**Kick-off: overhead door closer**

Our distributors want a surface-mounted overhead door closer for single doors in offices, schools and shops. They stock one model and fitters hang doors of either hand, so one unit must serve both. Plan for 50,000 a year.

**Fitting**
- The body goes on the pull side of the door, near the top, and works against the frame above.
- It must reuse the holes of older closers: four M6 countersunk screws on 304.8 x 19 mm.
- The frame's face may lie level with the door's face or up to 60 mm behind it.
- The body, leaving out whatever reaches across to the frame, stays within 360 mm long and 60 mm out from the door. The whole closer weighs 3 kg at most.

**What it does**
- Closing moment at the frame: 18 to 26 N m as delivered (EN 1154 size 3). The fitter can change it on the door from 15 N m or less to 35 N m or more.
- Closing from 90 degrees can be slowed to 5 s. The last stretch, somewhere between 5 and 15 degrees from shut, has its own speed setting.
- A door flung open is cushioned before it reaches 80 degrees.
- The door can be left open without a wedge, at an angle the fitter chooses between about 90 and 110 degrees, and a push releases it.
- Where the wall allows, the door can swing to 180 degrees.

**Duty**
- 500,000 cycles, in heated rooms and unheated lobbies, from -30 to 40 °C.
- People will force the door shut and throw it open. Neither may damage the closer.

**Means**
We are a door-hardware maker with machining, pressing, moulding, casting, welding, heat treatment and finishing in house. Outside suppliers offer forgings, extrusions, powder-metal parts, springs, seals, bearings and fasteners.

**Design reasoning**

**What the door asks of a spindle**

I put a spindle in the body and a two-link arm between it and a shoe on the frame. The spindle stands 180 mm from the hinge and the shoe pivot 62.5 mm further on. With the main arm 250 mm long and the forearm square to the frame, the forearm pulls 62.5 mm from the spindle and 242.5 mm from the hinge. The gain at the frame is 242.5 / 62.5 = 3.88, so 25 N m on the door needs only 6.4 N m at the spindle.

The spindle stands at 16 degrees with the door shut and at 164 degrees with it open 90. To open 180 degrees, the body moves to 100 mm from the hinge, and the spindle then reaches 210 degrees.

**A straight push through more than half a turn**

A crank and connecting rod would be simple, but it has only 180 degrees between dead centres and the wide door needs 210 - 16 = 194. A rack and pinion has no dead centre. The pinion has 12 teeth of module 1.5 and a 9 mm pitch radius, and turns 227 degrees for 35.7 mm of piston stroke.

Springs and piston could lie in parallel bores, one in front of the other. Two 30 mm bores and three 5 mm walls make 75 mm, over the 60 allowed. In line, everything fits in a body 325 mm long and 51.5 mm deep.

**Springs that fit a 30 mm bore**

Two nested springs of 5.1 and 3.1 mm wire give about 30 and 10 N/mm. With the door shut, at the delivered setting, they push 720 N; 720 N x 9 mm x 3.88 = 25 N m. A screw in the end plug moves their seat by 26 mm, which changes the door's moment from 12 to 49 N m before friction.

One spring of 5.4 mm wire would fit the same room. At full power and 90 degrees of door it would work at about 1,230 MPa, curvature included, against 1,070 MPa for the outer one of the pair. The pair is wound in opposite hands so that the coils can't mesh. At its shortest it is 99 mm long, with the outer spring solid at 89.

**Oil that knows where the piston is**

The piston seals by fit alone, because its lands slide across ports that would cut a ring. Fits of 29.98 h5 in 30 H5 leave 0.020 to 0.038 mm, and 0.024 to 0.034 once pistons and bores are paired in two size groups. At -30 °C the aluminium body closes in by about 0.016 mm more than the steel piston, so it stays free.

Closing oil leaves the head room through a sweep needle. About 10 degrees from shut, the piston's head land covers that port and opens the way to a latch needle. During opening, oil passes the rear land through a widened stretch of bore. That way is fully shut after 20.5 mm of stroke, at 58 degrees of door, and the backcheck needle then cushions the swing. A check ball at each end of the piston lets its room refill freely.

Abuse is limited by a relief valve at each end, which opens at about 50 bar. On the 30 mm bore that is 3.5 kN, or 32 N m at the pinion. When a door is flung open, full-power springs add about 21 at 90 degrees and 24 at 180, so the spindle and main arm are sized for 60 N m. One setting serves both ends, since the main springs alone raise at most 24 / 32 x 50 = 38 bar in the head room.

**A body that carries its own passages**

An extruded body would have to be as high as the spindle bosses, 62 mm, over its whole length and then be milled away. I choose a die casting in A380 with a cored back, where ribs carry six short straight drillings, each closed by a pressed ball. An iron casting of the same size, roughly 200 cm³, would add about 0.9 kg and break the mass limit. At an 80 bar proof pressure the 2.5 mm wall beside the gland's thread sees 8 x 14 / 2.5 = 45 MPa.

The spindle has a square at both ends. For the other hand the body is turned end for end and the arm goes on the other square.

**Reaching frames of different depth**

The forearm is a flat rod sliding in a rectangular tube, clamped by one screw through a slot. It adjusts from 241.5 to 329.5 mm; the brief's frames need 246 to 306. Cross pins at both ends take up differences in height. The shoe has three pairs of pivot holes 12.7 mm apart. The pair nearer the spindle raises the gain to 229.8 / 49.8 = 4.6.

**Holding the door open at the elbow**

At about 92 degrees of door the springs need some 21 N m at the elbow to hold them. A sprung ball 7 mm from the elbow's axis would have to carry 3 kN sideways. Instead the elbow head is a nut on a fixed M12 x 1.5 stud. As the elbow unfolds, it screws down onto a greased cone and binds; a push toward shut unscrews it.

The stud's foot has 36 serrations in the arm's eye. One tooth moves the holding angle by about 14 degrees, giving roughly 87, 100 and 116 degrees. For the other hand the stud enters the same eye from below.

**Making 50,000 a year**

- **Body and shoe:** die cast, with draft and even walls. The body is then bored, honed, impregnated and powder coated with its fits masked.
- **Piston and pinion:** 16MnCr5, turned, cut, case hardened and ground, with grinding stock on lands and journals.
- **Main arm and rod:** drop forged with 5 degrees of draft, and machined only where they fit.
- **Elbow head and knuckle:** investment cast.
- **Power screw, stud and pins:** cold headed, which needs collars within the upset limit, with threads and grooves rolled.
- **Plugs, gland, needles and relief seats:** turned from bar.
- **Spring seat:** sintered, pressed in one direction.
- **Elbow cap:** stamped. **Sleeve:** sawn from rectangular tube.
- **Springs:** coiled. The two main ones are also ground, peened and preset.

Needle bearings, thrust shims, O-rings, balls, clips, spring pins, the bush, washers and standard screws are bought, so their grooves and seats follow the standards.

**Putting it together**

Passage balls, the lower spindle seal and the lower bearing go into the housing first. A piston of the bore's size group, with its valves fitted, slides in and the blind plug follows. With the piston against that plug, the pinion drops in with a corner of its square to the front, and the gland closes it in.

The springs follow, then the second plug with its power screw and seat. The body is filled with oil, leaving 3 ml of air for expansion, and the needles and their snap rings go in. Main arm, stud, elbow, forearm and shoe are added last.

**Check against the brief**

- **Fixing holes:** met, 304.8 x 19 mm.
- **Body size:** met, 325 of 360 mm long and 51.5 of 60 mm out.
- **Mass:** met, about 2.3 kg against 3.
- **Either hand:** met, with the body turned end for end, the arm on the other square and the stud from below.
- **Frame depth:** met, with 83 mm of extra reach against 60.
- **Closing moment:** 25 N m as delivered and 12 to 49 over the range, all before friction; to be tested. With the body 100 mm from the hinge the gain drops to 2.6. That gives 17 N m as delivered and 33 at most, so both targets would be missed there with the shoe in its usual place. The fitting sheet therefore puts it 22.5 mm nearer the spindle: 140 / 40 = 3.5 gives about 22 and 43 N m, which leaves a sixth for friction, to be tested. The spindle then turns from 11 to 205 degrees instead of 16 to 210, still 194 in all.
- **Closing time:** estimated at 5 s as set; to be tested. With the loosest fit, warm oil and full power, leakage alone could shut the door in about 4.3 s, a miss. Pistons and bores are therefore gauged and paired in two size groups: the widest gap falls to 0.034 mm and leakage by a quarter, so 4.3 / 0.75 = 5.7 s.
- **Last stretch:** met by calculation, from about 10 degrees, or 14 on the 180-degree mounting, against 5 to 15.
- **Cushioning:** met by calculation, at 58 degrees on the usual mounting and 76 on the 180-degree mounting: 20.5 mm of stroke / 9 mm = 2.28 rad, or 131 degrees of spindle. A widened stretch of bore 2.5 mm longer would suit the usual mounting, at 72 degrees, but start the other's cushion at 93. The backcheck needle's port lies far enough back to be covered after 19.2 mm; 2.5 mm further on it would stay open until 21.7 mm, at 84 degrees.
- **Hold-open:** met by calculation on the usual mounting, at about 94, 100 and 106 degrees. Of the stud's own three settings, about 87, 100 and 116 degrees, only 100 lies well inside the range asked for. The fitting sheet therefore offers the shoe's outer holes as well, with forearm and closing moment reset: at the 100-degree tooth the elbow holds at 84 degrees, so pivot and spindle stand 329 or 333 mm apart and the door at about 94 or 106. With the frame 60 mm behind the door's face, that tooth gives about 99, 106 and 114 instead, and the next one 93 with the hole nearer the spindle. Grip and release are to be tested, also at full power, where the elbow must hold about 29 N m. The sheet also asks for a door stop just beyond the holding angle, since without one the forearm can bend. A flung door would then damage the closer, which the brief forbids, so this stays open: either the buyer agrees to a stop at each such door, or the elbow needs an overload slip.
- **180 degrees:** met only with the body 100 mm from the hinge, where the hold-open does not engage, and only if frame and wall lie about 40 mm or more behind the door's face, since the body then stands between door and wall. One mounting can't give both: will the buyer accept a choice per door?
- **-30 to 40 °C:** the piston stays free by calculation; speeds to be tested.
- **500,000 cycles:** to be tested. The outer spring at full power is at its fatigue limit with the door at 90 degrees. Opened to 180 it reaches 1,070 x 63.5 / 57.1 = 1,190 MPa, a miss: its wire and coils must be resized before release.
- **Forcing and flinging:** limited by the relief valves, except where the hold-open binds and no door stop is fitted; to be tested. On the 180-degree mounting a flung door at full power may bring 32 + 24 = 56 N m to the spindle, within its 60; relief valves set at 60 bar would make it 62. The price is a softer cushion. Whether the spread of the opening pressure stays within the 4 N m left must still be checked.
- **Volume:** the processes suit 50,000 a year, but capacity isn't shown; machine hours for boring, honing and grinding must be worked out.

**Open points**

- **Holding up release:** the spread of the relief valves' opening pressure, the outer spring's size, and the buyer's answers on a choice of mounting per door and on door stops.

design.py (build123d, millimetres) builds the pieces and their assembly, and ends with product, the parts list, where each made piece names the folder of its shop programs. Its other words: bodies: what moves as one, the first standing still; joins: how the copies of a body hold; joints: a tree, each at 0 in the pose drawn; after: joints that move first; holds_by: the pair that keeps a setting, or hand, or load; flexible: thin and springy; stops: copies that meet at the end of a range; couples: gears, screws, belts and cables; springs: their two ends; order: each copy with the way it comes from, and how far; show: about six seconds of the product at work; stands: false if it is held, hung or bolted down; mounted: what a wall, door or bench holds; set: formed after fitting; comes_out: pulls right out; seat: steadied by a rider; yearly: how many are made in a year; spec: the ratings, loads, sizes and flows of such a product; turn: leaves its place by turning; tolerances: datums, sizes and fits that matter, by piece. Part 1 of 2:

FILE: design.py
"""Surface-mounted rack-and-pinion door closer with a friction hold-open arm."""
from math import acos, asin, atan2, cos, degrees, hypot, pi, radians, sin, tan

from build123d import *


# Housing: its back lies on y = 0, its bore runs along x, the spindle stands upright
LENGTH, DEPTH = 325, 51.5
BARREL_L, BARREL_R, DRAFT = 284, 20.5, 1.5
BORE_Y = BARREL_R - DEPTH
FOOT_W, FOOT_H, NOTCH_L = 46, 16, 52
LUG_W, LUG_T = 37, 7
FIXING_X, FIXING_Z, FIXING_D, FIXING_SINK = 304.8, 19, 7, 12  # the 12 x 3/4 inch pattern of slim closers, for M6 countersunk screws ISO 7046
SPINDLE_X, SPINDLE_Y = -61.5, -20
BOSS_LOW, BOSS_TOP, BOSS_R, BLEND = -34, 28, 19.2, 1.5
BACK_L, BACK_W, BACK_DEPTH, BACK_R, CROSS_R = 276, 37, 21, 19, 16.5  # the cored back

# Bores and end plugs
MOUTH_X = 141.5
BORE_D, SPIGOT_D, LEAD_IN = 30, 31, (0.5, 1.2)
BYPASS_D, BYPASS_FROM, BYPASS_TO, BYPASS_RAMP = 31, -53, -22, 2  # lets oil round the piston's rear land, and last through the hollow pin in it, up to 58 degrees of door (76 with the body 100 mm from the hinge)
FINE = 1.5  # pitch of the plugs and the gland
PLUG_D, PLUG_THREAD_L, PLUG_L, PLUG_RELIEF = 34, 9, 16, 2.5
PLUG_SEAL, PLUG_GROOVE, PLUG_GROOVE_AT = (28, 2), 3, 11
SPANNER_D, SPANNER_DEPTH, PLUG_SPANNER_R, GLAND_SPANNER_R = 4, 3.5, 12, 13

# Rack and pinion
MODULE, TEETH, SHIFT, BACKLASH, GEAR_W = 1.5, 12, 0.4, 0.1, 30
PITCH_R = MODULE * TEETH / 2
TIP_R, ROOT_R = PITCH_R + MODULE * (1 + SHIFT), PITCH_R - MODULE * (1.25 - SHIFT)
SWING = 227
STROKE = radians(SWING) * PITCH_R
PISTON_D, PISTON_L, NOSE_D, NOSE_L, REAR_LAND = 29.98, 86, 28, 8.2, 9.5
PISTON_X = PLUG_L - MOUTH_X
PINION_AT = SPINDLE_X - PISTON_X  # from the piston's nose
POCKET_FROM, POCKET_TO, POCKET_R = PINION_AT - TIP_R - STROKE, PISTON_L - REAR_LAND, 0.76
RACK_Y = SPINDLE_Y - PITCH_R - SHIFT * MODULE - BORE_Y  # pitch line, from the piston's axis

# Each end of the piston has a check valve that fills its room freely, and a relief valve that opens at 50 bar.
# Both lie within the inner spring, whose end coil would cover them
PISTON_ENDS = [Pos(), Pos(0, 0, PISTON_L) * Rot(0, 180, 0)]
CHECK_Y, CHECK_BALL, CHECK_D, CHECK_DEPTH, CHECK_SEAT, CHECK_PIN_AT = 3.9, 4, 5, 7, 3, 2
PIN_D, PIN_L, PIN_DEPTH = 2, 10, 15  # slotted spring pin ISO 8752
WALLS = [POCKET_FROM, REAR_LAND]  # from each end to the pocket
RELIEF_Y, RELIEF_BALL, RELIEF_LIFT, RELIEF_D, RELIEF_DEPTH, VENT_D, VENT_IN = -4.4, 3, 1, 4, 27, 2, 2.3
ORIFICE_D, ORIFICE_L, ORIFICE_SUNK, ORIFICE_HOLE, ORIFICE_BAND, ORIFICE_PRESS = 1.5, 7, 0.2, 5, 0.02, 0.035
RELIEF_SPRING = (0.5, 3.6, 14, 5.8)  # wire, outside, active coils, preload
RELIEF_AT = ORIFICE_SUNK + ORIFICE_L + (RELIEF_BALL**2 - ORIFICE_D**2) ** 0.5 / 2
RELIEF_SPRING_AT = RELIEF_AT + (RELIEF_BALL**2 - (RELIEF_SPRING[1] - 2 * RELIEF_SPRING[0]) ** 2) ** 0.5 / 2
RELIEF_SPRING_L = RELIEF_DEPTH + (RELIEF_D - RELIEF_SPRING[1]) / 2 / tan(radians(59)) - RELIEF_SPRING_AT

# Spindle, bearings and gland
SPINDLE_D, SPINDLE_LOW, SPINDLE_TOP = 15, -43, 49
SQUARE, SQUARE_LOW, SQUARE_RAMP = 11, -35, 30  # the flats run out in ramps, which lead the seals on and seat the arm
SPINDLE_TAP = 11  # M6 in both ends
BEARING_D, BEARING_SEAT, BEARING_L, BEARING_Z, SHIM_T = 21, 20.97, 12, 16.2, 1  # HK1512 in an R6 seat, DIN 988 shim
SPINDLE_SEAL, SEAL_BORE, SEAL_L, LIP_D = (15, 2), 18.4, 2.6, 15.5
GLAND_D, GLAND_TOP, GLAND_TAPER, GLAND_SEAT, GLAND_GAP = 35.5, 35.5, 0.8, 32.5, 0.8
GLAND_THREAD, GLAND_SEAL, GLAND_SEAL_BORE, GLAND_NECK, GLAND_TAP_Z = 28, (26, 2), 29.4, 3, 14.5
GLAND_PILOT, GLAND_PILOT_L = GLAND_SEAL_BORE - 0.03, 2.5  # centres the upper bearing
GLAND_NECK_Z = BOSS_TOP - GLAND_PILOT_L - GLAND_NECK

# Valves: three alike, down from the foot's upper face. With oil of 70 cSt the door sweeps from 90 degrees in about 5 s and latches in 1.3 s
VALVES = {"latch": (-117.2, 1.25), "sweep": (-94, 1), "backcheck": (-7.5, 1.25)}  # x, turns open as set
VALVE_Y, VALVE_TOP, VALVE_RIB, VALVE_RIB_TAPER, VALVE_RIB_TO = -8.5, FOOT_W / 2, 13.4, 3, -12.8
VALVE_MOUTH, VALVE_MOUTH_L, VALVE_SEAL, VALVE_SEAL_L, VALVE_LEAD_IN = 8, 6.9, 7, 14.2, 30  # depths are from the face
VALVE_THREAD, VALVE_PITCH, VALVE_TAP_L, VALVE_D, VALVE_L, VALVE_SEAT, VALVE_SEAT_L = 6, 0.75, 21.7, 5.2, 27.7, 4, 32.6
SAVER_D, SAVER_Y, SAVER_Z = 5, -17.2, 16  # cores out the thick place between each valve and the barrel
RING_WIRE, RING_GAP, RING_AT, RING_GROOVE = 0.8, 3, 1, 0.9  # snap ring DIN 7993 B8: it stops the needle while its seal is still in the bore
NEEDLE_L, NEEDLE_HEAD_L, NEEDLE_BODY_L, NEEDLE_PLAY, NEEDLE_THREAD_Z = 25.3, 1.8, 8.7, 0.1, (10.2, 15.7)
NEEDLE_STEM, NEEDLE_TIP, NEEDLE_CONE = 4.2, 3.84, 4.5
NEEDLE_SEAL, NEEDLE_GROOVE, NEEDLE_GROOVE_AT, NEEDLE_SLOT = (4.5, 1.5), 2, 5.9, (1, 1.2)

# Oil ways: straight drillings from the back, each across one valve and shut by a ball
WAY_D, WAY_LEAD, WAY_RIB, WAY_BALL, WAY_BALL_AT = 3.9, 7, 8.4, 4, 2.2
WAYS = [(Vector(VALVES[valve][0], VALVE_Y, z), Vector(1, 0).rotate(Axis.Z, -slant), depth) for valve, z, slant, depth in (
    ("latch", -1.5, 90, 17),  # from the head room
    ("latch", -10, 40, 31),  # to the piston's pocket; the head land keeps it shut until the last 10 degrees of door
    ("sweep", -1, 148, 27),  # from the head room; the head land covers it for those last 10 degrees
    ("sweep", -9, 28, 30),  # to the pinion chamber
    ("backcheck", -1.5, 90, 17),  # from the spring room
    ("backcheck", -8.5, 150, 30))]  # to the bypass
WAYS = [(at - along * WAY_LEAD, along, depth) for at, along, depth in WAYS]

# Springs and power setting: before friction, 25 N m at the latch as set and 12 to 49 over the screw's travel; 58 from the shoe's inner hole
SPRINGS = {"outer": (5.1, 29.3, 15.5, 14.3), "inner": (3.1, 18.3, 26.5, 18.5)}  # wire, outside, active coils, preload as set
POWER_D, POWER_PITCH, POWER_L, POWER_STEM, POWER_KEY, COLLAR_D, COLLAR_T = 8, 1.25, 34, 10, 4.08, 16, 2.5
POWER_TIP, POWER_TIP_L, RECESS_D, RECESS_L, STEM_L = 6, 5, 17.5, 2.5, 14
CLIP_GROOVE, CLIP_SLOT, CLIP_T, CLIP_AT = 9.6, 1.1, 1, RECESS_L - 0.1  # circlip DIN 471 10 x 1
POWER_SEAL, POWER_GROOVE, POWER_GROOVE_AT = (8, 1.2), 1.6, 8
SEAT_D, SEAT_T, SEAT_HUB, SEAT_L, SEAT_SINK = 29.6, 3.5, 11.5, 9, 11  # the countersink clears the run-out of the screw's thread
POWER_SET, POWER_TRAVEL = 9, 26
POWER_PIN_AT = COLLAR_T + POWER_TRAVEL + SEAT_L + PIN_D / 2
SEAT_X = MOUTH_X - STEM_L - COLLAR_T - POWER_SET
SPRING_X = PISTON_X + PISTON_L
SPRING_L = SEAT_X - SEAT_T - SPRING_X

# Main arm
ARM_L, ARM_W, ARM_END_W, ARM_T, FORGE_DRAFT = 250, 24, 24, 7, 5
HUB_D, HUB_T, HUB_Z = 31.5, 9, 40.5
CRANK_FROM, CRANK_TO, CRANK_H, CRANK_R = 14, 32, 16, (4, 12)
SOCKET, SOCKET_PILOT = 11.1, 11.3
SQUARE_TOP = HUB_Z + (SOCKET - SQUARE) / 2 / tan(radians(SQUARE_RAMP))  # the arm screw wedges the socket onto the ramps

# Elbow: the head is a nut on the stud. As the door opens it screws down onto the greased cone of the stud's collar, and binds there.
# The stud's serrated foot sets the holding angle, from 87 to 116 degrees of door in steps of about 14.
# For a door of the other hand, stud and forearm go into the same eye from below.
NECK_D, NECK_H, DRUM_D, DRUM_H = 16, 2.3, 17.6, 13.5
STUD_D, STUD_PITCH, STUD_L, STUD_TAP, DRUM_RELIEF, DRUM_RELIEF_L = 12, 1.5, 16.7, 7.5, 12.2, 3.5
CONE_ANGLE, CONE_ROOT, STUD_THREAD_AT = 118, 1, 5.3  # the friction cone, the radius at its root, and where the thread ends above it
FOOT_L, FOOT_NECK, FOOT_NECK_L = 7, 13.3, 4.65  # the neck gives the hob room, and takes the set screw
SERRATION_M, SERRATIONS, SERRATION_ANGLE, SERRATION_PILOT, SERRATION_PLAY = 0.4, 36, 25, 13.5, 0.03  # involute
LOCK_D, LOCK_PITCH, LOCK_L, LOCK_TIP, LOCK_KEY = 3, 0.5, 4, 0.3, 1.5  # cone point set screw ISO 4027
HOLD_AT, HOLD_FIRM = 50, 6  # degrees of elbow until the faces meet (92 of door), and from there until they hold (100)
HOLD_GAP = HOLD_AT / 360 * STUD_PITCH
CAP_D, CAP_T, CAP_HOLE = 18, 1.9, 5.3
EAR_T, EAR_H, EAR_L, EAR_PIN, EAR_HOLE, EAR_BLEND = 9, 11, 22, 14.5, 4.3, 2
BLADE_W, BLADE_T, BLADE_FROM, BLADE_TO, BLADE_TILT = 15.4, 6, 3, 35, 4  # carries the holding moment into the sleeve, which can still tilt both ways

# Forearm and shoe
SLEEVE_W, SLEEVE_H, SLEEVE_WALL, SLEEVE_R, SLEEVE_L, SLEEVE_PIN = 19, 10, 1.5, 2.5, 174, 5.5
NOTCH_W, NOTCH_DEPTH = 9.6, 16
SLOT_W, SHORTER, LONGER = 6.4, 53, 35
ROD_W, ROD_T, ROD_SCREW, ROD_TAIL, ROD_STOCK = 15.2, 6, 163, 8, 1
EYE_H, EYE_T, EYE_R, TAPER_FROM, TAPER_TO = 11, 7.8, 6.5, 30, 9
KNUCKLE_H, KNUCKLE_W, KNUCKLE_R, KNUCKLE_GAP, KNUCKLE_ROOT, KNUCKLE_PIN, KNUCKLE_LOW = 11.6, 14.5, 5, 8.4, 7.5, 20, 0.5
BUSH_BORE, BUSH_D, BUSH_L = 8, 10, 10  # wrapped bush ISO 3547
WAVE_T = 0.5  # lock washers DIN 137 M6, pressed flat
RIVET_D, RIVET_HOLE, RIVET_HEAD, RIVET_HEAD_T, RIVET_BORE, RIVET_TAIL, RIVET_TAIL_T = 4, 4.1, 7.5, 1.3, 2.8, 5.6, 0.8
SHOE_L, SHOE_H, SHOE_DEPTH, SHOE_T, SHOE_TOP_L, SHOE_END = 64.5, 18, 24, 2.3, 30, 4
SHOE_GRIP = 17.6  # over the drafted flanges, at the pivot
SHOE_FIXING, SHOE_HOLE, SHOE_SINK, SHOE_SEAT, SHOE_SEAT_H = 44.5, 6, 10.5, 15, 3.6
PIVOT_D, PIVOT_HOLE, PIVOT_Y, PIVOT_STEP, PIVOT_HEAD, PIVOT_HEAD_T, PIVOT_PROUD = 7.95, 8.1, -16, 12.7, 10, 3.8, 2.5
E_GROOVE, E_SLOT, E_CLIP_D, E_CLIP_T = 7, 0.95, 14, 0.9  # E-clip DIN 6799 under the upper flange: without it the pin comes out
E_CLIP_Z = KNUCKLE_H / 2 - KNUCKLE_LOW + 0.05

BODY_Z = -SPINDLE_LOW
ARM_YAW, SHOE_X, SHOE_Z = -2, 79, 65.5
HINGE_OFFSET, SHOE_OFFSET = 180, 62.5  # on a door, from the spindle to the hinge and to the shoe (100 and 40 to open 180 degrees)
FOREARM_SET = (ARM_L**2 - SHOE_OFFSET**2) ** 0.5 + PIVOT_Y - SPINDLE_Y
PINION_TURN = ARM_YAW + 45  # a corner of the square points along the arm
RACK_GAPS = [PINION_AT + radians(ARM_YAW + 180 / TEETH) * PITCH_R - k * pi * MODULE for k in range(-1, 10)]
ARM_TOP = HUB_Z + CRANK_H + ARM_T
ELBOW_X, ELBOW_Y = SPINDLE_X + ARM_L * sin(radians(ARM_YAW)), SPINDLE_Y - ARM_L * cos(radians(ARM_YAW))
ELBOW_Z = ARM_TOP + NECK_H + HOLD_GAP + DRUM_H / 2
FOREARM_L = hypot(SHOE_X - ELBOW_X, PIVOT_Y - ELBOW_Y)
FOREARM_TURN = degrees(atan2(PIVOT_Y - ELBOW_Y, SHOE_X - ELBOW_X))
ROD_LIFT = SLEEVE_H / 2 - SLEEVE_WALL - ROD_T / 2  # the length screw draws the rod against the sleeve's upper wall
FALL = ELBOW_Z - SHOE_Z + KNUCKLE_LOW
PIN_TO_PIN = hypot(FOREARM_L - EAR_PIN - KNUCKLE_PIN, FALL)
DROOP = degrees(asin((FALL + ROD_LIFT) / PIN_TO_PIN))
BLADE_TIP = (SLEEVE_H - 2 * SLEEVE_WALL - 2 * BLADE_TO * sin(radians(BLADE_TILT))) / cos(radians(BLADE_TILT))
LENGTH_SCREW_AT = PIN_TO_PIN - ROD_SCREW


def turned(*profile):
    """A solid of revolution about z from (radius, z) points."""
    with BuildPart() as solid:
        with BuildSketch(Plane.XZ):
            Polygon(*profile, align=None)
        revolve(axis=Axis.Z)
    return solid.part


def drilled(at, along, d, depth):
    """The room that a twist drill leaves, with its 118 degree point."""
    return Plane(at, z_dir=along) * turned((0, -1), (d / 2, -1), (d / 2, depth), (0, depth + d / 2 / tan(radians(59))))


def stepped(*steps):
    """A round bar or bore along z from (diameter, from, to) steps."""
    return turned((0, steps[0][1]), *[(d / 2, z) for d, *ends in steps for z in ends], (0, steps[-1][2]))


def rims(part, *heights):
    """The widest circular edge at each height."""
    circles = part.edges().filter_by(GeomType.CIRCLE)
    return [circles.filter_by_position(Axis.Z, z - 0.01, z + 0.01).sort_by(SortBy.RADIUS)[-1] for z in heights]


def rim_of(faces):
    """The edges round a patch of faces."""
    edges = [e for f in faces for e in f.edges()]
    return [e for e in edges if edges.count(e) == 1]


def countersunk(d, sink, depth):
    """A hole down from z = 0 with a 90 degree countersink."""
    return turned((0, 0.3), (sink / 2 + 0.3, 0.3), (d / 2, (d - sink) / 2), (d / 2, -depth), (0, -depth))


def rolled_from(d, pitch):
    """The blank's diameter under a rolled thread."""
    return d - 0.65 * pitch


def gland_bores(way):
    """Bearing seat, seal seat and lip, upward (1) or downward (-1) from the pinion."""
    seal = BEARING_Z + BEARING_L
    return [(BEARING_SEAT, way * BEARING_Z, way * seal), (SEAL_BORE, way * seal, way * (seal + SEAL_L)), (LIP_D, way * (seal + SEAL_L), way * GLAND_TOP)]


def rib(at, along, width, taper=0):
    """A drafted rib in the back, over a drilling that starts at its end face."""
    with BuildPart() as solid:
        with BuildSketch(Plane(at, x_dir=Vector(0, 1, 0).cross(along), z_dir=along)) as section:
            with Locations((0, width / 2)):
                Trapezoid(width + 2 * DEPTH * tan(radians(DRAFT)), DEPTH, 90 - DRAFT, align=(Align.CENTER, Align.MAX))
            fillet(section.vertices().group_by(Axis.Y)[-1], width / 2 - 0.5)
        extrude(amount=FOOT_W, taper=taper)
        if along.X:  # a slanted end face goes no further down than the drill needs
            split(bisect_by=Plane(at + Vector(along.Y * along.X, -along.X**2).normalized() * width / 4, z_dir=(along.X, -tan(radians(DRAFT)), 0)))
    return solid.part


def valve(name):
    """The frame at a valve's mouth: z points into its bore."""
    return Plane((VALVES[name][0], VALVE_Y, VALVE_TOP), z_dir=(0, 0, -1)).location


def housing_casting():
    """The housing's outside and its cored back."""
    with BuildPart() as bosses:
        add(turned((0, BOSS_LOW), (17.5, BOSS_LOW), (18.3, -25.5), (18.7, -25), (BOSS_R, -18), (BOSS_R, 18), (18.6, BOSS_TOP), (0, BOSS_TOP)))
        fillet(rims(bosses, BOSS_LOW), 2.5)
        fillet(rims(bosses, BOSS_TOP), 1.5)
    with BuildPart() as lugs:
        with BuildSketch(Plane.XZ):
            RectangleRounded(LENGTH, LUG_W, 3.5)
        extrude(amount=2 * LUG_T, taper=DRAFT)
        with BuildSketch():  # their tops fall 1 degree toward the ends
            rise = tan(radians(1)) * FIXING_X / 2
            Polygon((-FIXING_X, 0), (-FIXING_X, rise - LUG_T), (0, -rise - LUG_T), (FIXING_X, rise - LUG_T), (FIXING_X, 0), align=None)
        extrude(amount=LUG_W, both=True, mode=Mode.INTERSECT)
        fillet(rim_of([f for f in lugs.faces() if f.normal_at().Y < -0.9]), 1.5)
    with BuildPart() as valve_ribs:
        add([rib(valve(name).position, Vector(0, 0, -1), VALVE_RIB, VALVE_RIB_TAPER) for name in VALVES])
        split(bisect_by=Plane.XY.rotated((DRAFT, 0, 0)).offset(VALVE_RIB_TO))
    with BuildPart() as pockets:
        with BuildSketch(Plane.XZ):
            RectangleRounded(BACK_L, BACK_W, 3)
        extrude(amount=BACK_DEPTH, taper=DRAFT)
        add(valve_ribs.part, mode=Mode.SUBTRACT)
        for at, along, _ in WAYS:
            if abs(along.X) > 0.01:
                add(rib(at, along, WAY_RIB), mode=Mode.SUBTRACT)
            else:
                with BuildSketch(Plane(at, z_dir=along)):
                    Circle(WAY_RIB / 2)
                extrude(amount=WAY_LEAD, taper=-DRAFT, mode=Mode.SUBTRACT)
        with Locations((0, BORE_Y, 0)):
            Cylinder(BACK_R, BARREL_L, rotation=(0, 90, 0), mode=Mode.SUBTRACT)
        with Locations((SPINDLE_X, SPINDLE_Y, 0)):
            Cylinder(CROSS_R, FOOT_W, mode=Mode.SUBTRACT)
    with BuildPart() as casting:
        with BuildSketch(Plane.YZ):  # barrel
            with BuildLine():
                y, z = BORE_Y - BARREL_R * sin(radians(DRAFT)), BARREL_R * cos(radians(DRAFT))
                flank = z + (BLEND - y) * tan(radians(DRAFT))
                Polyline((y, z), (BLEND, flank), (BLEND, -flank), (y, -z))
                ThreePointArc((y, -z), (-DEPTH, 0), (y, z))
            make_face()
        extrude(amount=BARREL_L / 2, both=True)
        add(bosses.part.moved(Pos(SPINDLE_X, SPINDLE_Y)))
        fillet(casting.edges(Select.NEW), BLEND)
        with BuildSketch():  # the back, and draft on the ends
            Trapezoid(BARREL_L, DEPTH + 1, 89, rotation=180, align=(Align.CENTER, Align.MIN))
        extrude(amount=FOOT_W, both=True, mode=Mode.INTERSECT)
        ends = casting.faces().sort_by(Axis.X)
        fillet([e for e in ends[0].edges() + ends[-1].edges() if e.center().Y < -1], 1)
        with BuildSketch(Plane.XZ):  # foot, notched beside the bosses
            Rectangle(BARREL_L, FOOT_W)
            with Locations((SPINDLE_X, 0)):
                Rectangle(NOTCH_L, FOOT_W, mode=Mode.SUBTRACT)
        extrude(amount=FOOT_H, taper=1)
        add(lugs.part)
        add(pockets.part, mode=Mode.SUBTRACT)
        with BuildSketch(Plane.XY.offset(SAVER_Z)):
            with Locations(*[(x, SAVER_Y) for x, _ in VALVES.values()]):
                Circle(SAVER_D / 2)
        extrude(amount=VALVE_TOP - SAVER_Z, taper=-DRAFT, mode=Mode.SUBTRACT)
    return casting.part


def mouth(end):
    """The frame at the barrel's left (-1) or right (1) end: z points into the bore."""
    return Plane((end * MOUTH_X, BORE_Y, 0), x_dir=(0, 0, 1), z_dir=(-end, 0, 0)).location

def valve_bore():
    lead_in = (VALVE_MOUTH - VALVE_SEAL) / 2 / tan(radians(VALVE_LEAD_IN))
    with BuildPart() as bore:
        add(turned((0, -1), (VALVE_MOUTH / 2, -1), (VALVE_MOUTH / 2, VALVE_MOUTH_L), (VALVE_SEAL / 2, VALVE_MOUTH_L + lead_in), (0, VALVE_MOUTH_L + lead_in)))
        add(stepped((VALVE_MOUTH + RING_WIRE, RING_AT, RING_AT + RING_GROOVE)))
        for d, depth in ((VALVE_SEAL, VALVE_SEAL_L), (VALVE_THREAD, VALVE_TAP_L), (VALVE_D, VALVE_L), (VALVE_SEAT, VALVE_SEAT_L)):
            add(drilled((0, 0, 0), (0, 0, 1), d, depth))
    return bore.part

def make_housing():
    relief = PLUG_THREAD_L - PLUG_RELIEF
    with BuildPart() as housing:
        add(housing_casting())
        with Locations(mouth(-1), mouth(1)):
            add(stepped((PLUG_D, -1, relief), (PLUG_D + 0.4, relief, PLUG_THREAD_L), (SPIGOT_D, PLUG_THREAD_L, PLUG_L), (BORE_D, PLUG_L, MOUTH_X)), mode=Mode.SUBTRACT)
            with Locations((0, 0, PLUG_THREAD_L)):  # lead-ins for the plug seals
                Cone(SPIGOT_D / 2 + LEAD_IN[0], SPIGOT_D / 2, LEAD_IN[1], align=(Align.CENTER, Align.CENTER, Align.MIN), mode=Mode.SUBTRACT)
        with Locations(mouth(-1) * Pos(0, 0, MOUTH_X)):
            add(turned((0, BYPASS_FROM), (BORE_D / 2, BYPASS_FROM), (BYPASS_D / 2, BYPASS_FROM + BYPASS_RAMP),
                       (BYPASS_D / 2, BYPASS_TO - BYPASS_RAMP), (BORE_D / 2, BYPASS_TO), (0, BYPASS_TO)), mode=Mode.SUBTRACT)
        with Locations((SPINDLE_X, SPINDLE_Y)):
            add(stepped((GLAND_SEAL_BORE, BOSS_TOP, GLAND_NECK_Z), (GLAND_THREAD, GLAND_NECK_Z, GLAND_TAP_Z), (GLAND_THREAD - FINE, GLAND_TAP_Z, -BEARING_Z), *gland_bores(-1)), mode=Mode.SUBTRACT)
        with Locations(Plane.XZ.offset(LUG_T)):
            with GridLocations(FIXING_X, FIXING_Z, 2, 2):
                add(countersunk(FIXING_D, FIXING_SINK, LUG_T), mode=Mode.SUBTRACT)
        with Locations(*[valve(name) for name in VALVES]):
            add(valve_bore(), mode=Mode.SUBTRACT)
        for at, along, depth in WAYS:
            add(drilled(at, along, WAY_D, depth), mode=Mode.SUBTRACT)
    return housing.part


def make_end_plug():
    """Its outer face lies on z = 0."""
    spigot = SPIGOT_D - 0.1
    with BuildPart() as plug:
        add(stepped((PLUG_D, 0, PLUG_THREAD_L), (spigot, PLUG_THREAD_L, PLUG_GROOVE_AT), (PLUG_SEAL[0], PLUG_GROOVE_AT, PLUG_GROOVE_AT + PLUG_GROOVE), (spigot, PLUG_GROOVE_AT + PLUG_GROOVE, PLUG_L)))
        chamfer(rims(plug, 0, PLUG_THREAD_L, PLUG_L), 0.5)
        with PolarLocations(PLUG_SPANNER_R, 3):
            add(drilled((0, 0, 0), (0, 0, 1), SPANNER_D, SPANNER_DEPTH), mode=Mode.SUBTRACT)
    return plug.part


def make_spring_plug():
    with BuildPart() as plug:
        add(make_end_plug())
        with Locations(Plane.YX):
            CounterBoreHole(POWER_STEM / 2, RECESS_D / 2, RECESS_L)
        with Locations((0, 0, PLUG_L)):
            Hole(RECESS_D / 2, PLUG_L - STEM_L)
    return plug.part


def make_gland():
    pilot = BOSS_TOP - GLAND_PILOT_L
    with BuildPart() as gland:
        add(stepped((GLAND_THREAD, BEARING_Z, GLAND_NECK_Z), (GLAND_SEAL[0], GLAND_NECK_Z, pilot), (GLAND_PILOT, pilot, BOSS_TOP), (GLAND_SEAT, BOSS_TOP, BOSS_TOP + GLAND_GAP)))
        add(turned((0, BOSS_TOP + GLAND_GAP), (GLAND_D / 2, BOSS_TOP + GLAND_GAP), (GLAND_D / 2 - GLAND_TAPER, GLAND_TOP), (0, GLAND_TOP)))
        fillet(rims(gland, GLAND_TOP), 1)
        chamfer(rims(gland, BEARING_Z), 1)
        add(stepped(*gland_bores(1)), mode=Mode.SUBTRACT)
        with PolarLocations(GLAND_SPANNER_R, 3):
            add(drilled((0, 0, GLAND_TOP), (0, 0, -1), SPANNER_D, SPANNER_DEPTH), mode=Mode.SUBTRACT)
    return gland.part


def make_pinion():
    pressure = radians(20)
    base = PITCH_R * cos(pressure)

    def flank(r, side):
        a = acos(min(base / r, 1))
        half = (pi / 2 + 2 * SHIFT * tan(pressure) - BACKLASH / MODULE) / TEETH + tan(pressure) - pressure - tan(a) + a
        return r * cos(half), side * r * sin(half)

    radii = [base + (TIP_R - base) * k / 4 for k in range(5)]
    with BuildPart() as pinion:
        add(stepped((SPINDLE_D, SPINDLE_LOW, SPINDLE_TOP)))
        chamfer(rims(pinion, SPINDLE_LOW, SPINDLE_TOP), 0.5)
        with BuildSketch() as tooth:
            with BuildLine():
                for side in (1, -1):
                    Spline(*[flank(r, side) for r in radii])
                Polyline(flank(base, 1), flank(ROOT_R - 0.2, 1), flank(ROOT_R - 0.2, -1), flank(base, -1))
                ThreePointArc(flank(TIP_R, 1), (TIP_R, 0), flank(TIP_R, -1))
            make_face()
            one = tooth.face()
            with PolarLocations(0, TEETH):
                add(one)
            Circle(ROOT_R)
        extrude(amount=GEAR_W / 2, both=True)
        for z, way in ((SQUARE_LOW, -1), (SQUARE_TOP, 1)):
            end, ramp = z + way * SPINDLE_D, z - way * (ROOT_R - SQUARE / 2) / tan(radians(SQUARE_RAMP))
            with BuildSketch(*[Plane.XZ.rotated((0, 0, turn)) for turn in (0, 90, 180, 270)]):
                Polygon((SQUARE / 2, end), (SQUARE / 2, z), (ROOT_R, ramp), (ROOT_R, end), align=None)
            extrude(amount=SPINDLE_D / 2, both=True, mode=Mode.SUBTRACT)
        for z, way in ((SPINDLE_LOW, 1), (SPINDLE_TOP, -1)):
            add([drilled((0, 0, z), (0, 0, way), 6, SPINDLE_TAP), drilled((0, 0, z), (0, 0, way), 5, SPINDLE_TAP + 3)], mode=Mode.SUBTRACT)
    return pinion.part


def make_piston():
    """Along z from its nose; the rack faces +y."""
    lean, half = tan(radians(20)) * MODULE, pi * MODULE / 4
    with BuildPart() as piston:
        add(stepped((NOSE_D, 0, NOSE_L), (PISTON_D, NOSE_L, PISTON_L)))
        chamfer(rims(piston, PISTON_L), 0.3)
        with BuildSketch(Plane.YZ):
            with Locations((RACK_Y + MODULE, POCKET_FROM)):
                RectangleRounded(PISTON_D, POCKET_TO - POCKET_FROM, POCKET_R, align=Align.MIN)
            with Locations(*[(RACK_Y, z) for z in RACK_GAPS]):
                Polygon((MODULE, half + lean), (-1.25 * MODULE, half - 1.25 * lean), (-1.25 * MODULE, 1.25 * lean - half), (MODULE, -half - lean), align=None)
        extrude(amount=PISTON_D, both=True, mode=Mode.SUBTRACT)
        for end, wall in zip(PISTON_ENDS, WALLS):
            with Locations(end):
                for y, d, depth in ((CHECK_Y, CHECK_D, CHECK_DEPTH), (CHECK_Y, CHECK_SEAT, wall + 0.2), (RELIEF_Y, ORIFICE_HOLE, ORIFICE_L), (RELIEF_Y, RELIEF_D, RELIEF_DEPTH)):
                    add(drilled((0, y, 0), (0, 0, 1), d, depth), mode=Mode.SUBTRACT)
                add(drilled((0, PISTON_D / 2, CHECK_PIN_AT), (0, -1, 0), PIN_D, PIN_DEPTH), mode=Mode.SUBTRACT)
                add(drilled((0, RACK_Y + MODULE, wall + VENT_IN), (0, -1, 0), VENT_D, RACK_Y + MODULE - RELIEF_Y), mode=Mode.SUBTRACT)
    return piston.part


def make_relief_seat():
    """The ball shuts its chamfered end, which the oil holds against the step in the piston."""
    with BuildPart() as seat:
        add(stepped((ORIFICE_HOLE + ORIFICE_PRESS, 0, ORIFICE_L)))
        chamfer(rims(seat, ORIFICE_L), 0.4)
        Hole(ORIFICE_D / 2)
    return seat.part


def make_valve_needle():
    """Along z from its slotted end."""
    (thread_from, thread_to), groove_to, body = NEEDLE_THREAD_Z, NEEDLE_GROOVE_AT + NEEDLE_GROOVE, VALVE_SEAL - NEEDLE_PLAY
    with BuildPart() as needle:
        add(stepped((VALVE_MOUTH - NEEDLE_PLAY, 0, NEEDLE_HEAD_L), (body, NEEDLE_HEAD_L, NEEDLE_GROOVE_AT), (NEEDLE_SEAL[0], NEEDLE_GROOVE_AT, groove_to), (body, groove_to, NEEDLE_BODY_L),
                    (NEEDLE_SEAL[0], NEEDLE_BODY_L, thread_from), (VALVE_THREAD, thread_from, thread_to), (NEEDLE_STEM, thread_to, NEEDLE_L - NEEDLE_CONE)))
        chamfer(rims(needle, thread_to), 0.5)
        with Locations((0, 0, NEEDLE_L - NEEDLE_CONE / 2)):
            Cone(NEEDLE_STEM / 2, NEEDLE_TIP / 2, NEEDLE_CONE)
        Box(VALVE_MOUTH, NEEDLE_SLOT[0], 2 * NEEDLE_SLOT[1], mode=Mode.SUBTRACT)
    return needle.part


def make_power_screw():
    """The collar bears on z = 0; the thread points to +z."""
    stem, groove, clip, neck, tip = POWER_STEM - 0.1, POWER_GROOVE_AT - STEM_L, CLIP_AT - STEM_L, COLLAR_T + POWER_PITCH, COLLAR_T + POWER_L
    with BuildPart() as screw:
        add(stepped((stem, -STEM_L, clip - CLIP_SLOT), (CLIP_GROOVE, clip - CLIP_SLOT, clip), (stem, clip, groove), (POWER_SEAL[0], groove, groove + POWER_GROOVE),
                    (stem, groove + POWER_GROOVE, 0), (COLLAR_D, 0, COLLAR_T), (rolled_from(POWER_D, POWER_PITCH), COLLAR_T, neck), (POWER_D, neck, tip), (POWER_TIP, tip, tip + POWER_TIP_L)))
        with BuildSketch(Plane.XY.offset(-STEM_L)):
            RegularPolygon(POWER_KEY / 2, 6, major_radius=False)
        extrude(amount=POWER_KEY, mode=Mode.SUBTRACT)
        with Locations((0, 0, POWER_PIN_AT)):
            Cylinder(PIN_D / 2, POWER_D + 1, rotation=(90, 0, 0), mode=Mode.SUBTRACT)
    return screw.part


def make_spring_seat():
    with BuildPart() as seat:
        add(stepped((SEAT_D, 0, SEAT_T), (SEAT_HUB, SEAT_T, SEAT_L)))
        with Locations(Plane.YX):
            add(countersunk(POWER_D, SEAT_SINK, SEAT_L), mode=Mode.SUBTRACT)
    return seat.part


def make_spring(sizes, length):
    wire, outside = sizes[:2]
    with BuildPart() as spring:
        with BuildSketch():
            Circle(outside / 2)
            Circle(outside / 2 - wire, mode=Mode.SUBTRACT)
        extrude(amount=length)
    return spring.part


def serration(play=0):
    """The corners of the stud's serrated foot, or with play those of the arm's eye."""
    m, pitch_r = SERRATION_M, SERRATION_M * SERRATIONS / 2
    root, tip = (-m, 1.25 * m) if play else (-1.25 * m, m)
    flanks = [(pitch_r + h, side * degrees((pi * m / 4 + play - h * tan(radians(SERRATION_ANGLE))) / pitch_r)) for side, h in ((-1, root), (-1, tip), (1, tip), (1, root))]
    return [tuple(Vector(r, 0).rotate(Axis.Z, k * 360 / SERRATIONS + turn))[:2] for k in range(SERRATIONS) for r, turn in flanks]


def arm_side(*upper):
    """The side view between the arm's cranked underside and the (x, z) corners of another line."""
    with BuildSketch(Plane.XZ) as side:
        Polygon((-HUB_D, 0), (CRANK_FROM, 0), (CRANK_TO, CRANK_H), (ARM_L + HUB_D, CRANK_H), *upper, align=None)
        for x, radius in zip((CRANK_FROM, CRANK_TO), CRANK_R):
            fillet(side.vertices().filter_by_position(Axis.X, x - 3, x + 1), radius)
    return side.sketch


def arm_forging():
    """Along x from the spindle's axis; the hub's underside lies on z = 0."""
    with BuildPart() as arm:
        with BuildSketch() as plan:
            Circle(HUB_D / 2)
            with BuildLine():
                Polyline((ARM_L, ARM_END_W / 2), (0, ARM_W / 2), (0, -ARM_W / 2), (ARM_L, -ARM_END_W / 2))
                ThreePointArc((ARM_L, -ARM_END_W / 2), (ARM_L + ARM_END_W / 2, 0), (ARM_L, ARM_END_W / 2))
            make_face()
            fillet(plan.vertices().filter_by_position(Axis.X, 1, HUB_D), 2)
        extrude(amount=CRANK_H + ARM_T + 1, taper=FORGE_DRAFT)
        top = CRANK_H + ARM_T
        extrude(arm_side((ARM_L + HUB_D, top), (CRANK_TO - 2.5, top), (CRANK_FROM, HUB_T), (-HUB_D, HUB_T)), HUB_D, both=True, mode=Mode.INTERSECT)
        fillet(rim_of([f for f in arm.faces() if f.normal_at().Z > 0.5]), 1.5)
    return arm.part


def make_main_arm():
    with BuildPart() as arm:
        add(arm_forging())
        with BuildSketch():  # socket and eye are broached right through, so the eye's teeth lie open underneath
            Rectangle(SOCKET, SOCKET, rotation=45)
            Circle(SOCKET_PILOT / 2)
            with Locations((ARM_L, 0)):
                Polygon(*serration(SERRATION_PLAY), align=None)
        extrude(amount=CRANK_H + ARM_T, mode=Mode.SUBTRACT)
        with Locations(Plane((ARM_L, 0, CRANK_H + ARM_T / 2), z_dir=(0, -1, 0))):  # for the set screw
            add(stepped((LOCK_D, 0, ARM_END_W)), mode=Mode.SUBTRACT)
    return arm.part


def friction_cone(d):
    """How far the cone stands above its rim at this diameter."""
    return (NECK_D - d) / 2 / tan(radians(CONE_ANGLE / 2))


def stud_collar(stock=0):
    """The collar, its cone and the thread's blank."""
    blank = rolled_from(STUD_D, STUD_PITCH)
    rim, root = NECK_H + stock, NECK_H + stock + friction_cone(blank)
    with BuildPart() as collar:
        add(turned((0, 0), (NECK_D / 2, 0), (NECK_D / 2, rim), (blank / 2, root), (blank / 2, STUD_L), (0, STUD_L)))
        fillet(rims(collar, root), CONE_ROOT)
    return collar.part


def make_hold_open_stud():
    """Its collar stands on z = 0, its foot points down."""
    with BuildPart() as stud:
        add(stud_collar())
        add([stepped((FOOT_NECK, -FOOT_NECK_L, 0)), stepped((STUD_D, STUD_THREAD_AT, STUD_L))])
        with BuildSketch(Plane.XY.offset(-FOOT_L)):
            Polygon(*serration(), align=None)
        extrude(amount=FOOT_L - FOOT_NECK_L)
        add([drilled((0, 0, STUD_L), (0, 0, -1), 5, STUD_TAP), drilled((0, 0, STUD_L), (0, 0, -1), 4.2, STUD_TAP + 1.5)], mode=Mode.SUBTRACT)
    return stud.part


def make_elbow_cap():
    with BuildPart() as cap:
        add(stepped((CAP_D, 0, CAP_T)))
        fillet(rims(cap, CAP_T), 0.4)
        Hole(CAP_HOLE / 2)
    return cap.part


def head_casting(stock=0):
    """About the drum's middle; the ear points to +x."""
    with BuildPart() as head:
        with BuildSketch() as plan:
            SlotOverall(EAR_L, EAR_T, align=(Align.MIN, Align.CENTER))
            Circle(DRUM_D / 2)
            fillet(plan.vertices().filter_by_position(Axis.X, 1, DRUM_D / 2 - 0.1), EAR_BLEND)
        extrude(amount=EAR_H / 2, both=True)
        add(stepped((DRUM_D, -DRUM_H / 2 - stock, DRUM_H / 2)))
        for x, t in ((BLADE_FROM, BLADE_T), (BLADE_TO, BLADE_TIP)):
            with BuildSketch(Plane.YZ.offset(EAR_PIN + x)):
                RectangleRounded(BLADE_W, t, SLEEVE_R - SLEEVE_WALL)
        loft()
        Hole((STUD_D - STUD_PITCH) / 2 - 0.5)
    return head.part


def make_elbow_head():
    with BuildPart() as head:
        add(head_casting())
        Hole(STUD_D / 2)
        add(drilled((0, 0, -DRUM_H / 2), (0, 0, 1), DRUM_RELIEF, DRUM_RELIEF_L), mode=Mode.SUBTRACT)
        with Locations((0, 0, -DRUM_H / 2)):
            add(turned((0, 0), (NECK_D / 2, 0), (0, friction_cone(0))), mode=Mode.SUBTRACT)
        with Locations(Plane((EAR_PIN, 0, 0), z_dir=(0, 1, 0))):
            Cylinder(EAR_HOLE / 2, EAR_T, mode=Mode.SUBTRACT)
    return head.part


def make_sleeve():
    """Along x from its cross pin."""
    with BuildPart() as sleeve:
        with BuildSketch(Plane.YZ.offset(-SLEEVE_PIN)):
            RectangleRounded(SLEEVE_W, SLEEVE_H, SLEEVE_R)
            RectangleRounded(SLEEVE_W - 2 * SLEEVE_WALL, SLEEVE_H - 2 * SLEEVE_WALL, SLEEVE_R - SLEEVE_WALL, mode=Mode.SUBTRACT)
        extrude(amount=SLEEVE_L)
        with BuildSketch():  # notch for the ear
            with Locations((-SLEEVE_PIN, 0)):
                SlotOverall(2 * NOTCH_DEPTH, NOTCH_W)
        extrude(amount=SLEEVE_H, both=True, mode=Mode.SUBTRACT)
        with BuildSketch():  # slot for the length screw
            with Locations((LENGTH_SCREW_AT + (LONGER - SHORTER) / 2, 0)):
                SlotOverall(SHORTER + LONGER + 6, SLOT_W)
        extrude(amount=SLEEVE_H, mode=Mode.SUBTRACT)
        Cylinder(RIVET_HOLE / 2, SLEEVE_W + 1, rotation=(90, 0, 0), mode=Mode.SUBTRACT)
    return sleeve.part

def rod_forging():
    """Along -x from its eye, with stock on its edges and cheeks."""
    with BuildPart() as rod:
        edge, cheek = ROD_W / 2 + ROD_STOCK, EYE_T / 2 + ROD_STOCK
        for x, side, h in ((-ROD_SCREW - ROD_TAIL, edge, ROD_T), (-TAPER_FROM, edge, ROD_T), (-TAPER_TO, EYE_T / 2 - 0.1, EYE_H), (2 - TAPER_TO, cheek, EYE_H), (EYE_R + 1, cheek, EYE_H)):
            with BuildSketch(Plane.YZ.offset(x)) as section:
                top = side - tan(radians(FORGE_DRAFT)) * h / 2
                Polygon((side, 0), (top, h / 2), (-top, h / 2), (-side, 0), (-top, -h / 2), (top, -h / 2), align=None)
                fillet([v for v in section.vertices() if abs(v.Y) > 1], 2)
        loft(ruled=True)
        with BuildSketch(Plane.XZ):
            Circle(EYE_R)
            tail, lean = -ROD_SCREW - ROD_TAIL, tan(radians(FORGE_DRAFT)) * EYE_H
            Polygon((0, -EYE_H), (0, EYE_H), (tail + lean, EYE_H), (tail, 0), (tail + lean, -EYE_H), align=None)
        extrude(amount=ROD_W, both=True, mode=Mode.INTERSECT)
    return rod.part


def make_rod():
    with BuildPart() as rod:
        add(rod_forging())
        with BuildSketch():  # milled to slide in the sleeve and the knuckle
            Rectangle(2 * TAPER_TO, EYE_T)
            with Locations((-TAPER_TO, 0)):
                Rectangle(ROD_SCREW + ROD_TAIL, ROD_W, align=(Align.MAX, Align.CENTER))
        extrude(amount=EYE_H, both=True, mode=Mode.INTERSECT)
        Cylinder(RIVET_HOLE / 2, ROD_W, rotation=(90, 0, 0), mode=Mode.SUBTRACT)
        with Locations((-ROD_SCREW, 0)):
            Hole(6 / 2)
    return rod.part

def knuckle_casting():
    """A clevis about the shoe pin; its cheeks point to -x."""
    with BuildPart() as knuckle:
        with BuildSketch():
            with Locations((KNUCKLE_W / 2, 0)):
                RectangleRounded(3 * KNUCKLE_PIN, KNUCKLE_W, KNUCKLE_R, align=(Align.MAX, Align.CENTER))
            with Locations((-KNUCKLE_ROOT, 0)):
                RectangleRounded(2 * KNUCKLE_PIN, KNUCKLE_GAP, 2, align=(Align.MAX, Align.CENTER), mode=Mode.SUBTRACT)
            Circle(BUSH_D / 2 - 0.5, mode=Mode.SUBTRACT)
        extrude(amount=KNUCKLE_H / 2, both=True)
        with BuildSketch(Plane.XZ):
            SlotCenterToCenter(2 * KNUCKLE_PIN, KNUCKLE_H)
        extrude(amount=KNUCKLE_W, both=True, mode=Mode.INTERSECT)
    return knuckle.part


def make_knuckle():
    with BuildPart() as knuckle:
        add(knuckle_casting())
        Hole(BUSH_D / 2)
        with Locations((-KNUCKLE_PIN, 0)):
            Cylinder(RIVET_HOLE / 2, KNUCKLE_W, rotation=(90, 0, 0), mode=Mode.SUBTRACT)
    return knuckle.part


def make_cross_pin(grip):
    """A semi-tubular rivet as set; its shank is centred on z = 0."""
    head, tail = -grip / 2 - RIVET_HEAD_T, grip / 2 + RIVET_TAIL_T
    with BuildPart() as pin:
        add(stepped((RIVET_HEAD, head, -grip / 2), (RIVET_D, -grip / 2, grip / 2), (RIVET_TAIL, grip / 2, tail)))
        fillet(rims(pin, head), 1)
        fillet(rims(pin, tail), 0.5)
        with Locations((0, 0, tail)):
            Hole(RIVET_BORE / 2, 2)
    return pin.part


def make_elbow_pin():
    return make_cross_pin(SLEEVE_W)


def make_knuckle_pin():
    return make_cross_pin(KNUCKLE_W)


def shoe_casting():
    """Its back lies on y = 0."""
    with BuildPart() as shoe:
        with BuildSketch(Plane.XZ):
            Rectangle(SHOE_L, SHOE_H)
        extrude(amount=SHOE_DEPTH + 1, taper=1)
        with BuildSketch() as flange:
            Polygon((-SHOE_L, 0), (-SHOE_L, -SHOE_END), (-SHOE_L / 2, -SHOE_END), (-SHOE_TOP_L / 2, -SHOE_DEPTH),
                    (SHOE_TOP_L / 2, -SHOE_DEPTH), (SHOE_L / 2, -SHOE_END), (SHOE_L, -SHOE_END), (SHOE_L, 0), align=None)
            fillet(flange.vertices().group_by(Axis.Y)[0], 6)
        extrude(amount=SHOE_H, both=True, mode=Mode.INTERSECT)
        with BuildSketch(Plane.YZ) as channel:
            inside, lean = SHOE_H / 2 - SHOE_T, SHOE_DEPTH * tan(radians(1))
            Polygon((-SHOE_T, inside - lean), (-SHOE_T - SHOE_DEPTH, inside), (-SHOE_T - SHOE_DEPTH, -inside), (-SHOE_T, lean - inside), align=None)
            fillet(channel.vertices().group_by(Axis.X)[-1], 1)
        extrude(amount=SHOE_L, both=True, mode=Mode.SUBTRACT)
        with BuildSketch(Plane.XZ.offset(1)):  # raised seats for the screws
            with GridLocations(SHOE_FIXING, 0, 2, 1):
                Circle(SHOE_SEAT / 2)
        extrude(amount=SHOE_SEAT_H - 1, taper=5)
        with Locations(Plane.XZ.offset(SHOE_SEAT_H)):
            with GridLocations(SHOE_FIXING, 0, 2, 1):
                add(countersunk(SHOE_HOLE, SHOE_SINK, SHOE_SEAT_H), mode=Mode.SUBTRACT)
    return shoe.part


def make_shoe():
    with BuildPart() as shoe:
        add(shoe_casting())
        with Locations((0, PIVOT_Y)):
            with GridLocations(PIVOT_STEP, 0, 3, 1):
                Hole(PIVOT_HOLE / 2)
    return shoe.part


def pin_blank():
    """The shoe pin before its groove; its plain end lies flush with the lower flange."""
    head = SHOE_GRIP / 2 + PIVOT_PROUD
    with BuildPart() as pin:
        add(stepped((PIVOT_D, -SHOE_GRIP / 2, head), (PIVOT_HEAD, head, head + PIVOT_HEAD_T)))
        fillet(rims(pin, head + PIVOT_HEAD_T), 3)
        chamfer(rims(pin, -SHOE_GRIP / 2), 0.3)
    return pin.part


def make_shoe_pin():
    with BuildPart() as pin:
        add(pin_blank())
        with Locations((0, 0, E_CLIP_Z + (E_CLIP_T - E_SLOT) / 2)):
            add(make_washer(E_GROOVE, PIVOT_HEAD, E_SLOT), mode=Mode.SUBTRACT)
    return pin.part


# Bought parts
def make_o_ring(bore, cord):
    with BuildPart() as ring:
        Torus((bore + cord) / 2, cord / 2)
    return ring.part


def make_ball(d):
    with BuildPart() as ball:
        Sphere(d / 2)
    return ball.part


def make_washer(bore, outside, t):
    with BuildPart() as washer:
        add(stepped((outside, 0, t)))
        Hole(bore / 2)
    return washer.part


def make_hex_screw(d, length, flats, head):
    with BuildPart() as screw:
        with BuildSketch():
            RegularPolygon(flats / 2, 6, major_radius=False)
        extrude(amount=head)
        add(turned((0, 0), (flats * 0.6, 0), (flats * 0.6, head - 0.7), (flats * 0.48, head), (0, head)), mode=Mode.INTERSECT)
        add(stepped((d, -length, 0)))
    return screw.part


def make_set_screw():
    with BuildPart() as screw:
        add(stepped((LOCK_D, -LOCK_L, 0)))
        chamfer(rims(screw, -LOCK_L), (LOCK_D - LOCK_TIP) / 2)
        with BuildSketch():
            RegularPolygon(LOCK_KEY / 2, 6, major_radius=False)
        extrude(amount=-LOCK_KEY, mode=Mode.SUBTRACT)
    return screw.part


def make_snap_ring():
    with BuildPart() as ring:
        Torus(VALVE_MOUTH / 2, RING_WIRE / 2, major_angle=360 - degrees(2 * RING_GAP / VALVE_MOUTH), align=None)
    return ring.part


def make_e_clip():
    with BuildPart() as clip:
        add(make_washer(E_GROOVE, E_CLIP_D, E_CLIP_T))
        Box(E_CLIP_D, 0.85 * E_GROOVE, 2 * E_CLIP_T, align=(Align.MIN, Align.CENTER, Align.CENTER), mode=Mode.SUBTRACT)
    return clip.part


def make_spring_pin():
    with BuildPart() as pin:
        Cylinder(PIN_D / 2, PIN_L)
        Hole(PIN_D / 2 - 0.4)
        with Locations((PIN_D / 2, 0)):
            Box(PIN_D, 0.24, PIN_L, mode=Mode.SUBTRACT)
    return pin.part


def make_circlip():
    inner = CLIP_GROOVE / 2
    with BuildPart() as clip:
        with BuildSketch():
            with Locations((0, 0.4)):
                Circle(inner + 1.4)
            with Locations((0, -inner)):
                Rectangle(8.4, 4.4)
            Circle(inner, mode=Mode.SUBTRACT)
            Rectangle(2.4, RECESS_D, align=(Align.CENTER, Align.MAX), mode=Mode.SUBTRACT)
            with Locations((-2.7, -5.8), (2.7, -5.8)):
                Circle(0.75, mode=Mode.SUBTRACT)
        extrude(amount=CLIP_T)
    return clip.part


def make_bearing_cup():
    with BuildPart() as cup:
        Cylinder(BEARING_D / 2, BEARING_L)
        fillet(cup.edges().filter_by(GeomType.CIRCLE), 0.8)
        Cylinder(BEARING_D / 2 - 1, BEARING_L - 2, mode=Mode.SUBTRACT)
        Hole(SPINDLE_D / 2 + 0.4)
    return cup.part


def make_bearing_needles():
    middle = SPINDLE_D / 2 + 1
    with BuildPart() as needles:
        Cylinder(middle + 0.5, BEARING_L - 2.2)
        Hole(middle - 0.4)
        with PolarLocations(middle, 20):
            Cylinder(0.99, BEARING_L - 3.4)
    return needles.part


# Places
BODY = Pos(0, 0, BODY_Z)
AXIS = BODY * Pos(SPINDLE_X, SPINDLE_Y)
LEFT, RIGHT = BODY * mouth(-1), BODY * mouth(1)
PISTON = BODY * Pos(PISTON_X, BORE_Y) * Rot(0, 90, 0)
POWER = RIGHT * Pos(0, 0, STEM_L)
ARM = AXIS * Pos(0, 0, HUB_Z) * Rot(0, 0, ARM_YAW - 90)
HEAD = BODY * Pos(ELBOW_X, ELBOW_Y, ELBOW_Z) * Rot(0, 0, FOREARM_TURN)
STUD = ARM * Pos(ARM_L, 0, CRANK_H + ARM_T)
LOCK = STUD * Pos(0, -FOOT_NECK / 2 - LOCK_L, -ARM_T / 2) * Rot(90, 0, 0)
SLEEVE = HEAD * Pos(EAR_PIN, 0) * Rot(0, DROOP, 0)
ROD = SLEEVE * Pos(PIN_TO_PIN, 0, ROD_LIFT)
SHOE = BODY * Pos(SHOE_X, 0, SHOE_Z)
KNUCKLE = SHOE * Pos(0, PIVOT_Y, -KNUCKLE_LOW) * Rot(0, 0, FOREARM_TURN)
SEAT_EDGE = VALVE_L + (VALVE_D - VALVE_SEAT) / 2 / tan(radians(59))
NEEDLE_SEATED = SEAT_EDGE - NEEDLE_L + NEEDLE_CONE * (VALVE_SEAT - NEEDLE_TIP) / (NEEDLE_STEM - NEEDLE_TIP)
NEEDLE_WIDE = (NEEDLE_SEATED - RING_AT - RING_WIRE) / VALVE_PITCH  # turns from the seat to the snap ring
NEEDLES = [BODY * valve(name) * Pos(0, 0, NEEDLE_SEATED - turns * VALVE_PITCH) for name, (_, turns) in VALVES.items()]
CHECKS = [PISTON * end * Pos(0, CHECK_Y) for end in PISTON_ENDS]
RELIEFS = [PISTON * end * Pos(0, RELIEF_Y) for end in PISTON_ENDS]
CHECK_AT = CHECK_DEPTH + (CHECK_D - CHECK_SEAT) / 2 / tan(radians(59)) - (CHECK_BALL**2 - CHECK_SEAT**2) ** 0.5 / 2
BEARINGS = [AXIS * Pos(0, 0, way * (BEARING_Z + BEARING_L / 2)) for way in (-1, 1)]

if __name__ == "__main__":
    needle, spring_pin = make_valve_needle(), make_spring_pin()
    assembly = Compound(children=[
        BODY * make_housing(),  # Housing-1
        *[BODY * Pos(at + along * WAY_BALL_AT) * make_ball(WAY_BALL) for at, along, _ in WAYS],  # Port ball
        LEFT * make_end_plug(),  # End plug-1
        RIGHT * make_spring_plug(),  # Spring plug-1
        *[end * Pos(0, 0, PLUG_GROOVE_AT + PLUG_GROOVE / 2) * make_o_ring(*PLUG_SEAL) for end in (LEFT, RIGHT)],  # Plug seal
        AXIS * make_gland(),  # Gland-1
        AXIS * Pos(0, 0, GLAND_NECK_Z + GLAND_NECK / 2) * make_o_ring(*GLAND_SEAL),  # Gland seal-1
        *[AXIS * Pos(0, 0, way * (BEARING_Z + BEARING_L + SEAL_L / 2)) * make_o_ring(*SPINDLE_SEAL) for way in (-1, 1)],  # Spindle seal
        *[place * make_bearing_cup() for place in BEARINGS],  # Bearing cup
        *[place * make_bearing_needles() for place in BEARINGS],  # Bearing needles
        *[AXIS * Pos(0, 0, z) * make_washer(SPINDLE_D + 0.06, BEARING_D, SHIM_T) for z in (-BEARING_Z, BEARING_Z - SHIM_T)],  # Thrust shim
        AXIS * Rot(0, 0, PINION_TURN) * make_pinion(),  # Pinion-1
        PISTON * make_piston(),  # Piston-1
        *[place * Pos(0, 0, CHECK_AT) * make_ball(CHECK_BALL) for place in CHECKS],  # Check ball
        *[place * Rot(90, 0, 0) * spring_pin for place in [PISTON * end * Pos(0, (PISTON_D + PIN_L) / 2 - PIN_DEPTH, CHECK_PIN_AT) for end in PISTON_ENDS] + [POWER * Pos(0, 0, POWER_PIN_AT)]],  # Spring pin
        *[place * Pos(0, 0, ORIFICE_SUNK) * make_relief_seat() for place in RELIEFS],  # Relief seat
        *[place * Pos(0, 0, RELIEF_AT) * make_ball(RELIEF_BALL) for place in RELIEFS],  # Relief ball
        *[place * Pos(0, 0, RELIEF_SPRING_AT) * make_spring(RELIEF_SPRING, RELIEF_SPRING_L) for place in RELIEFS],  # Relief spring
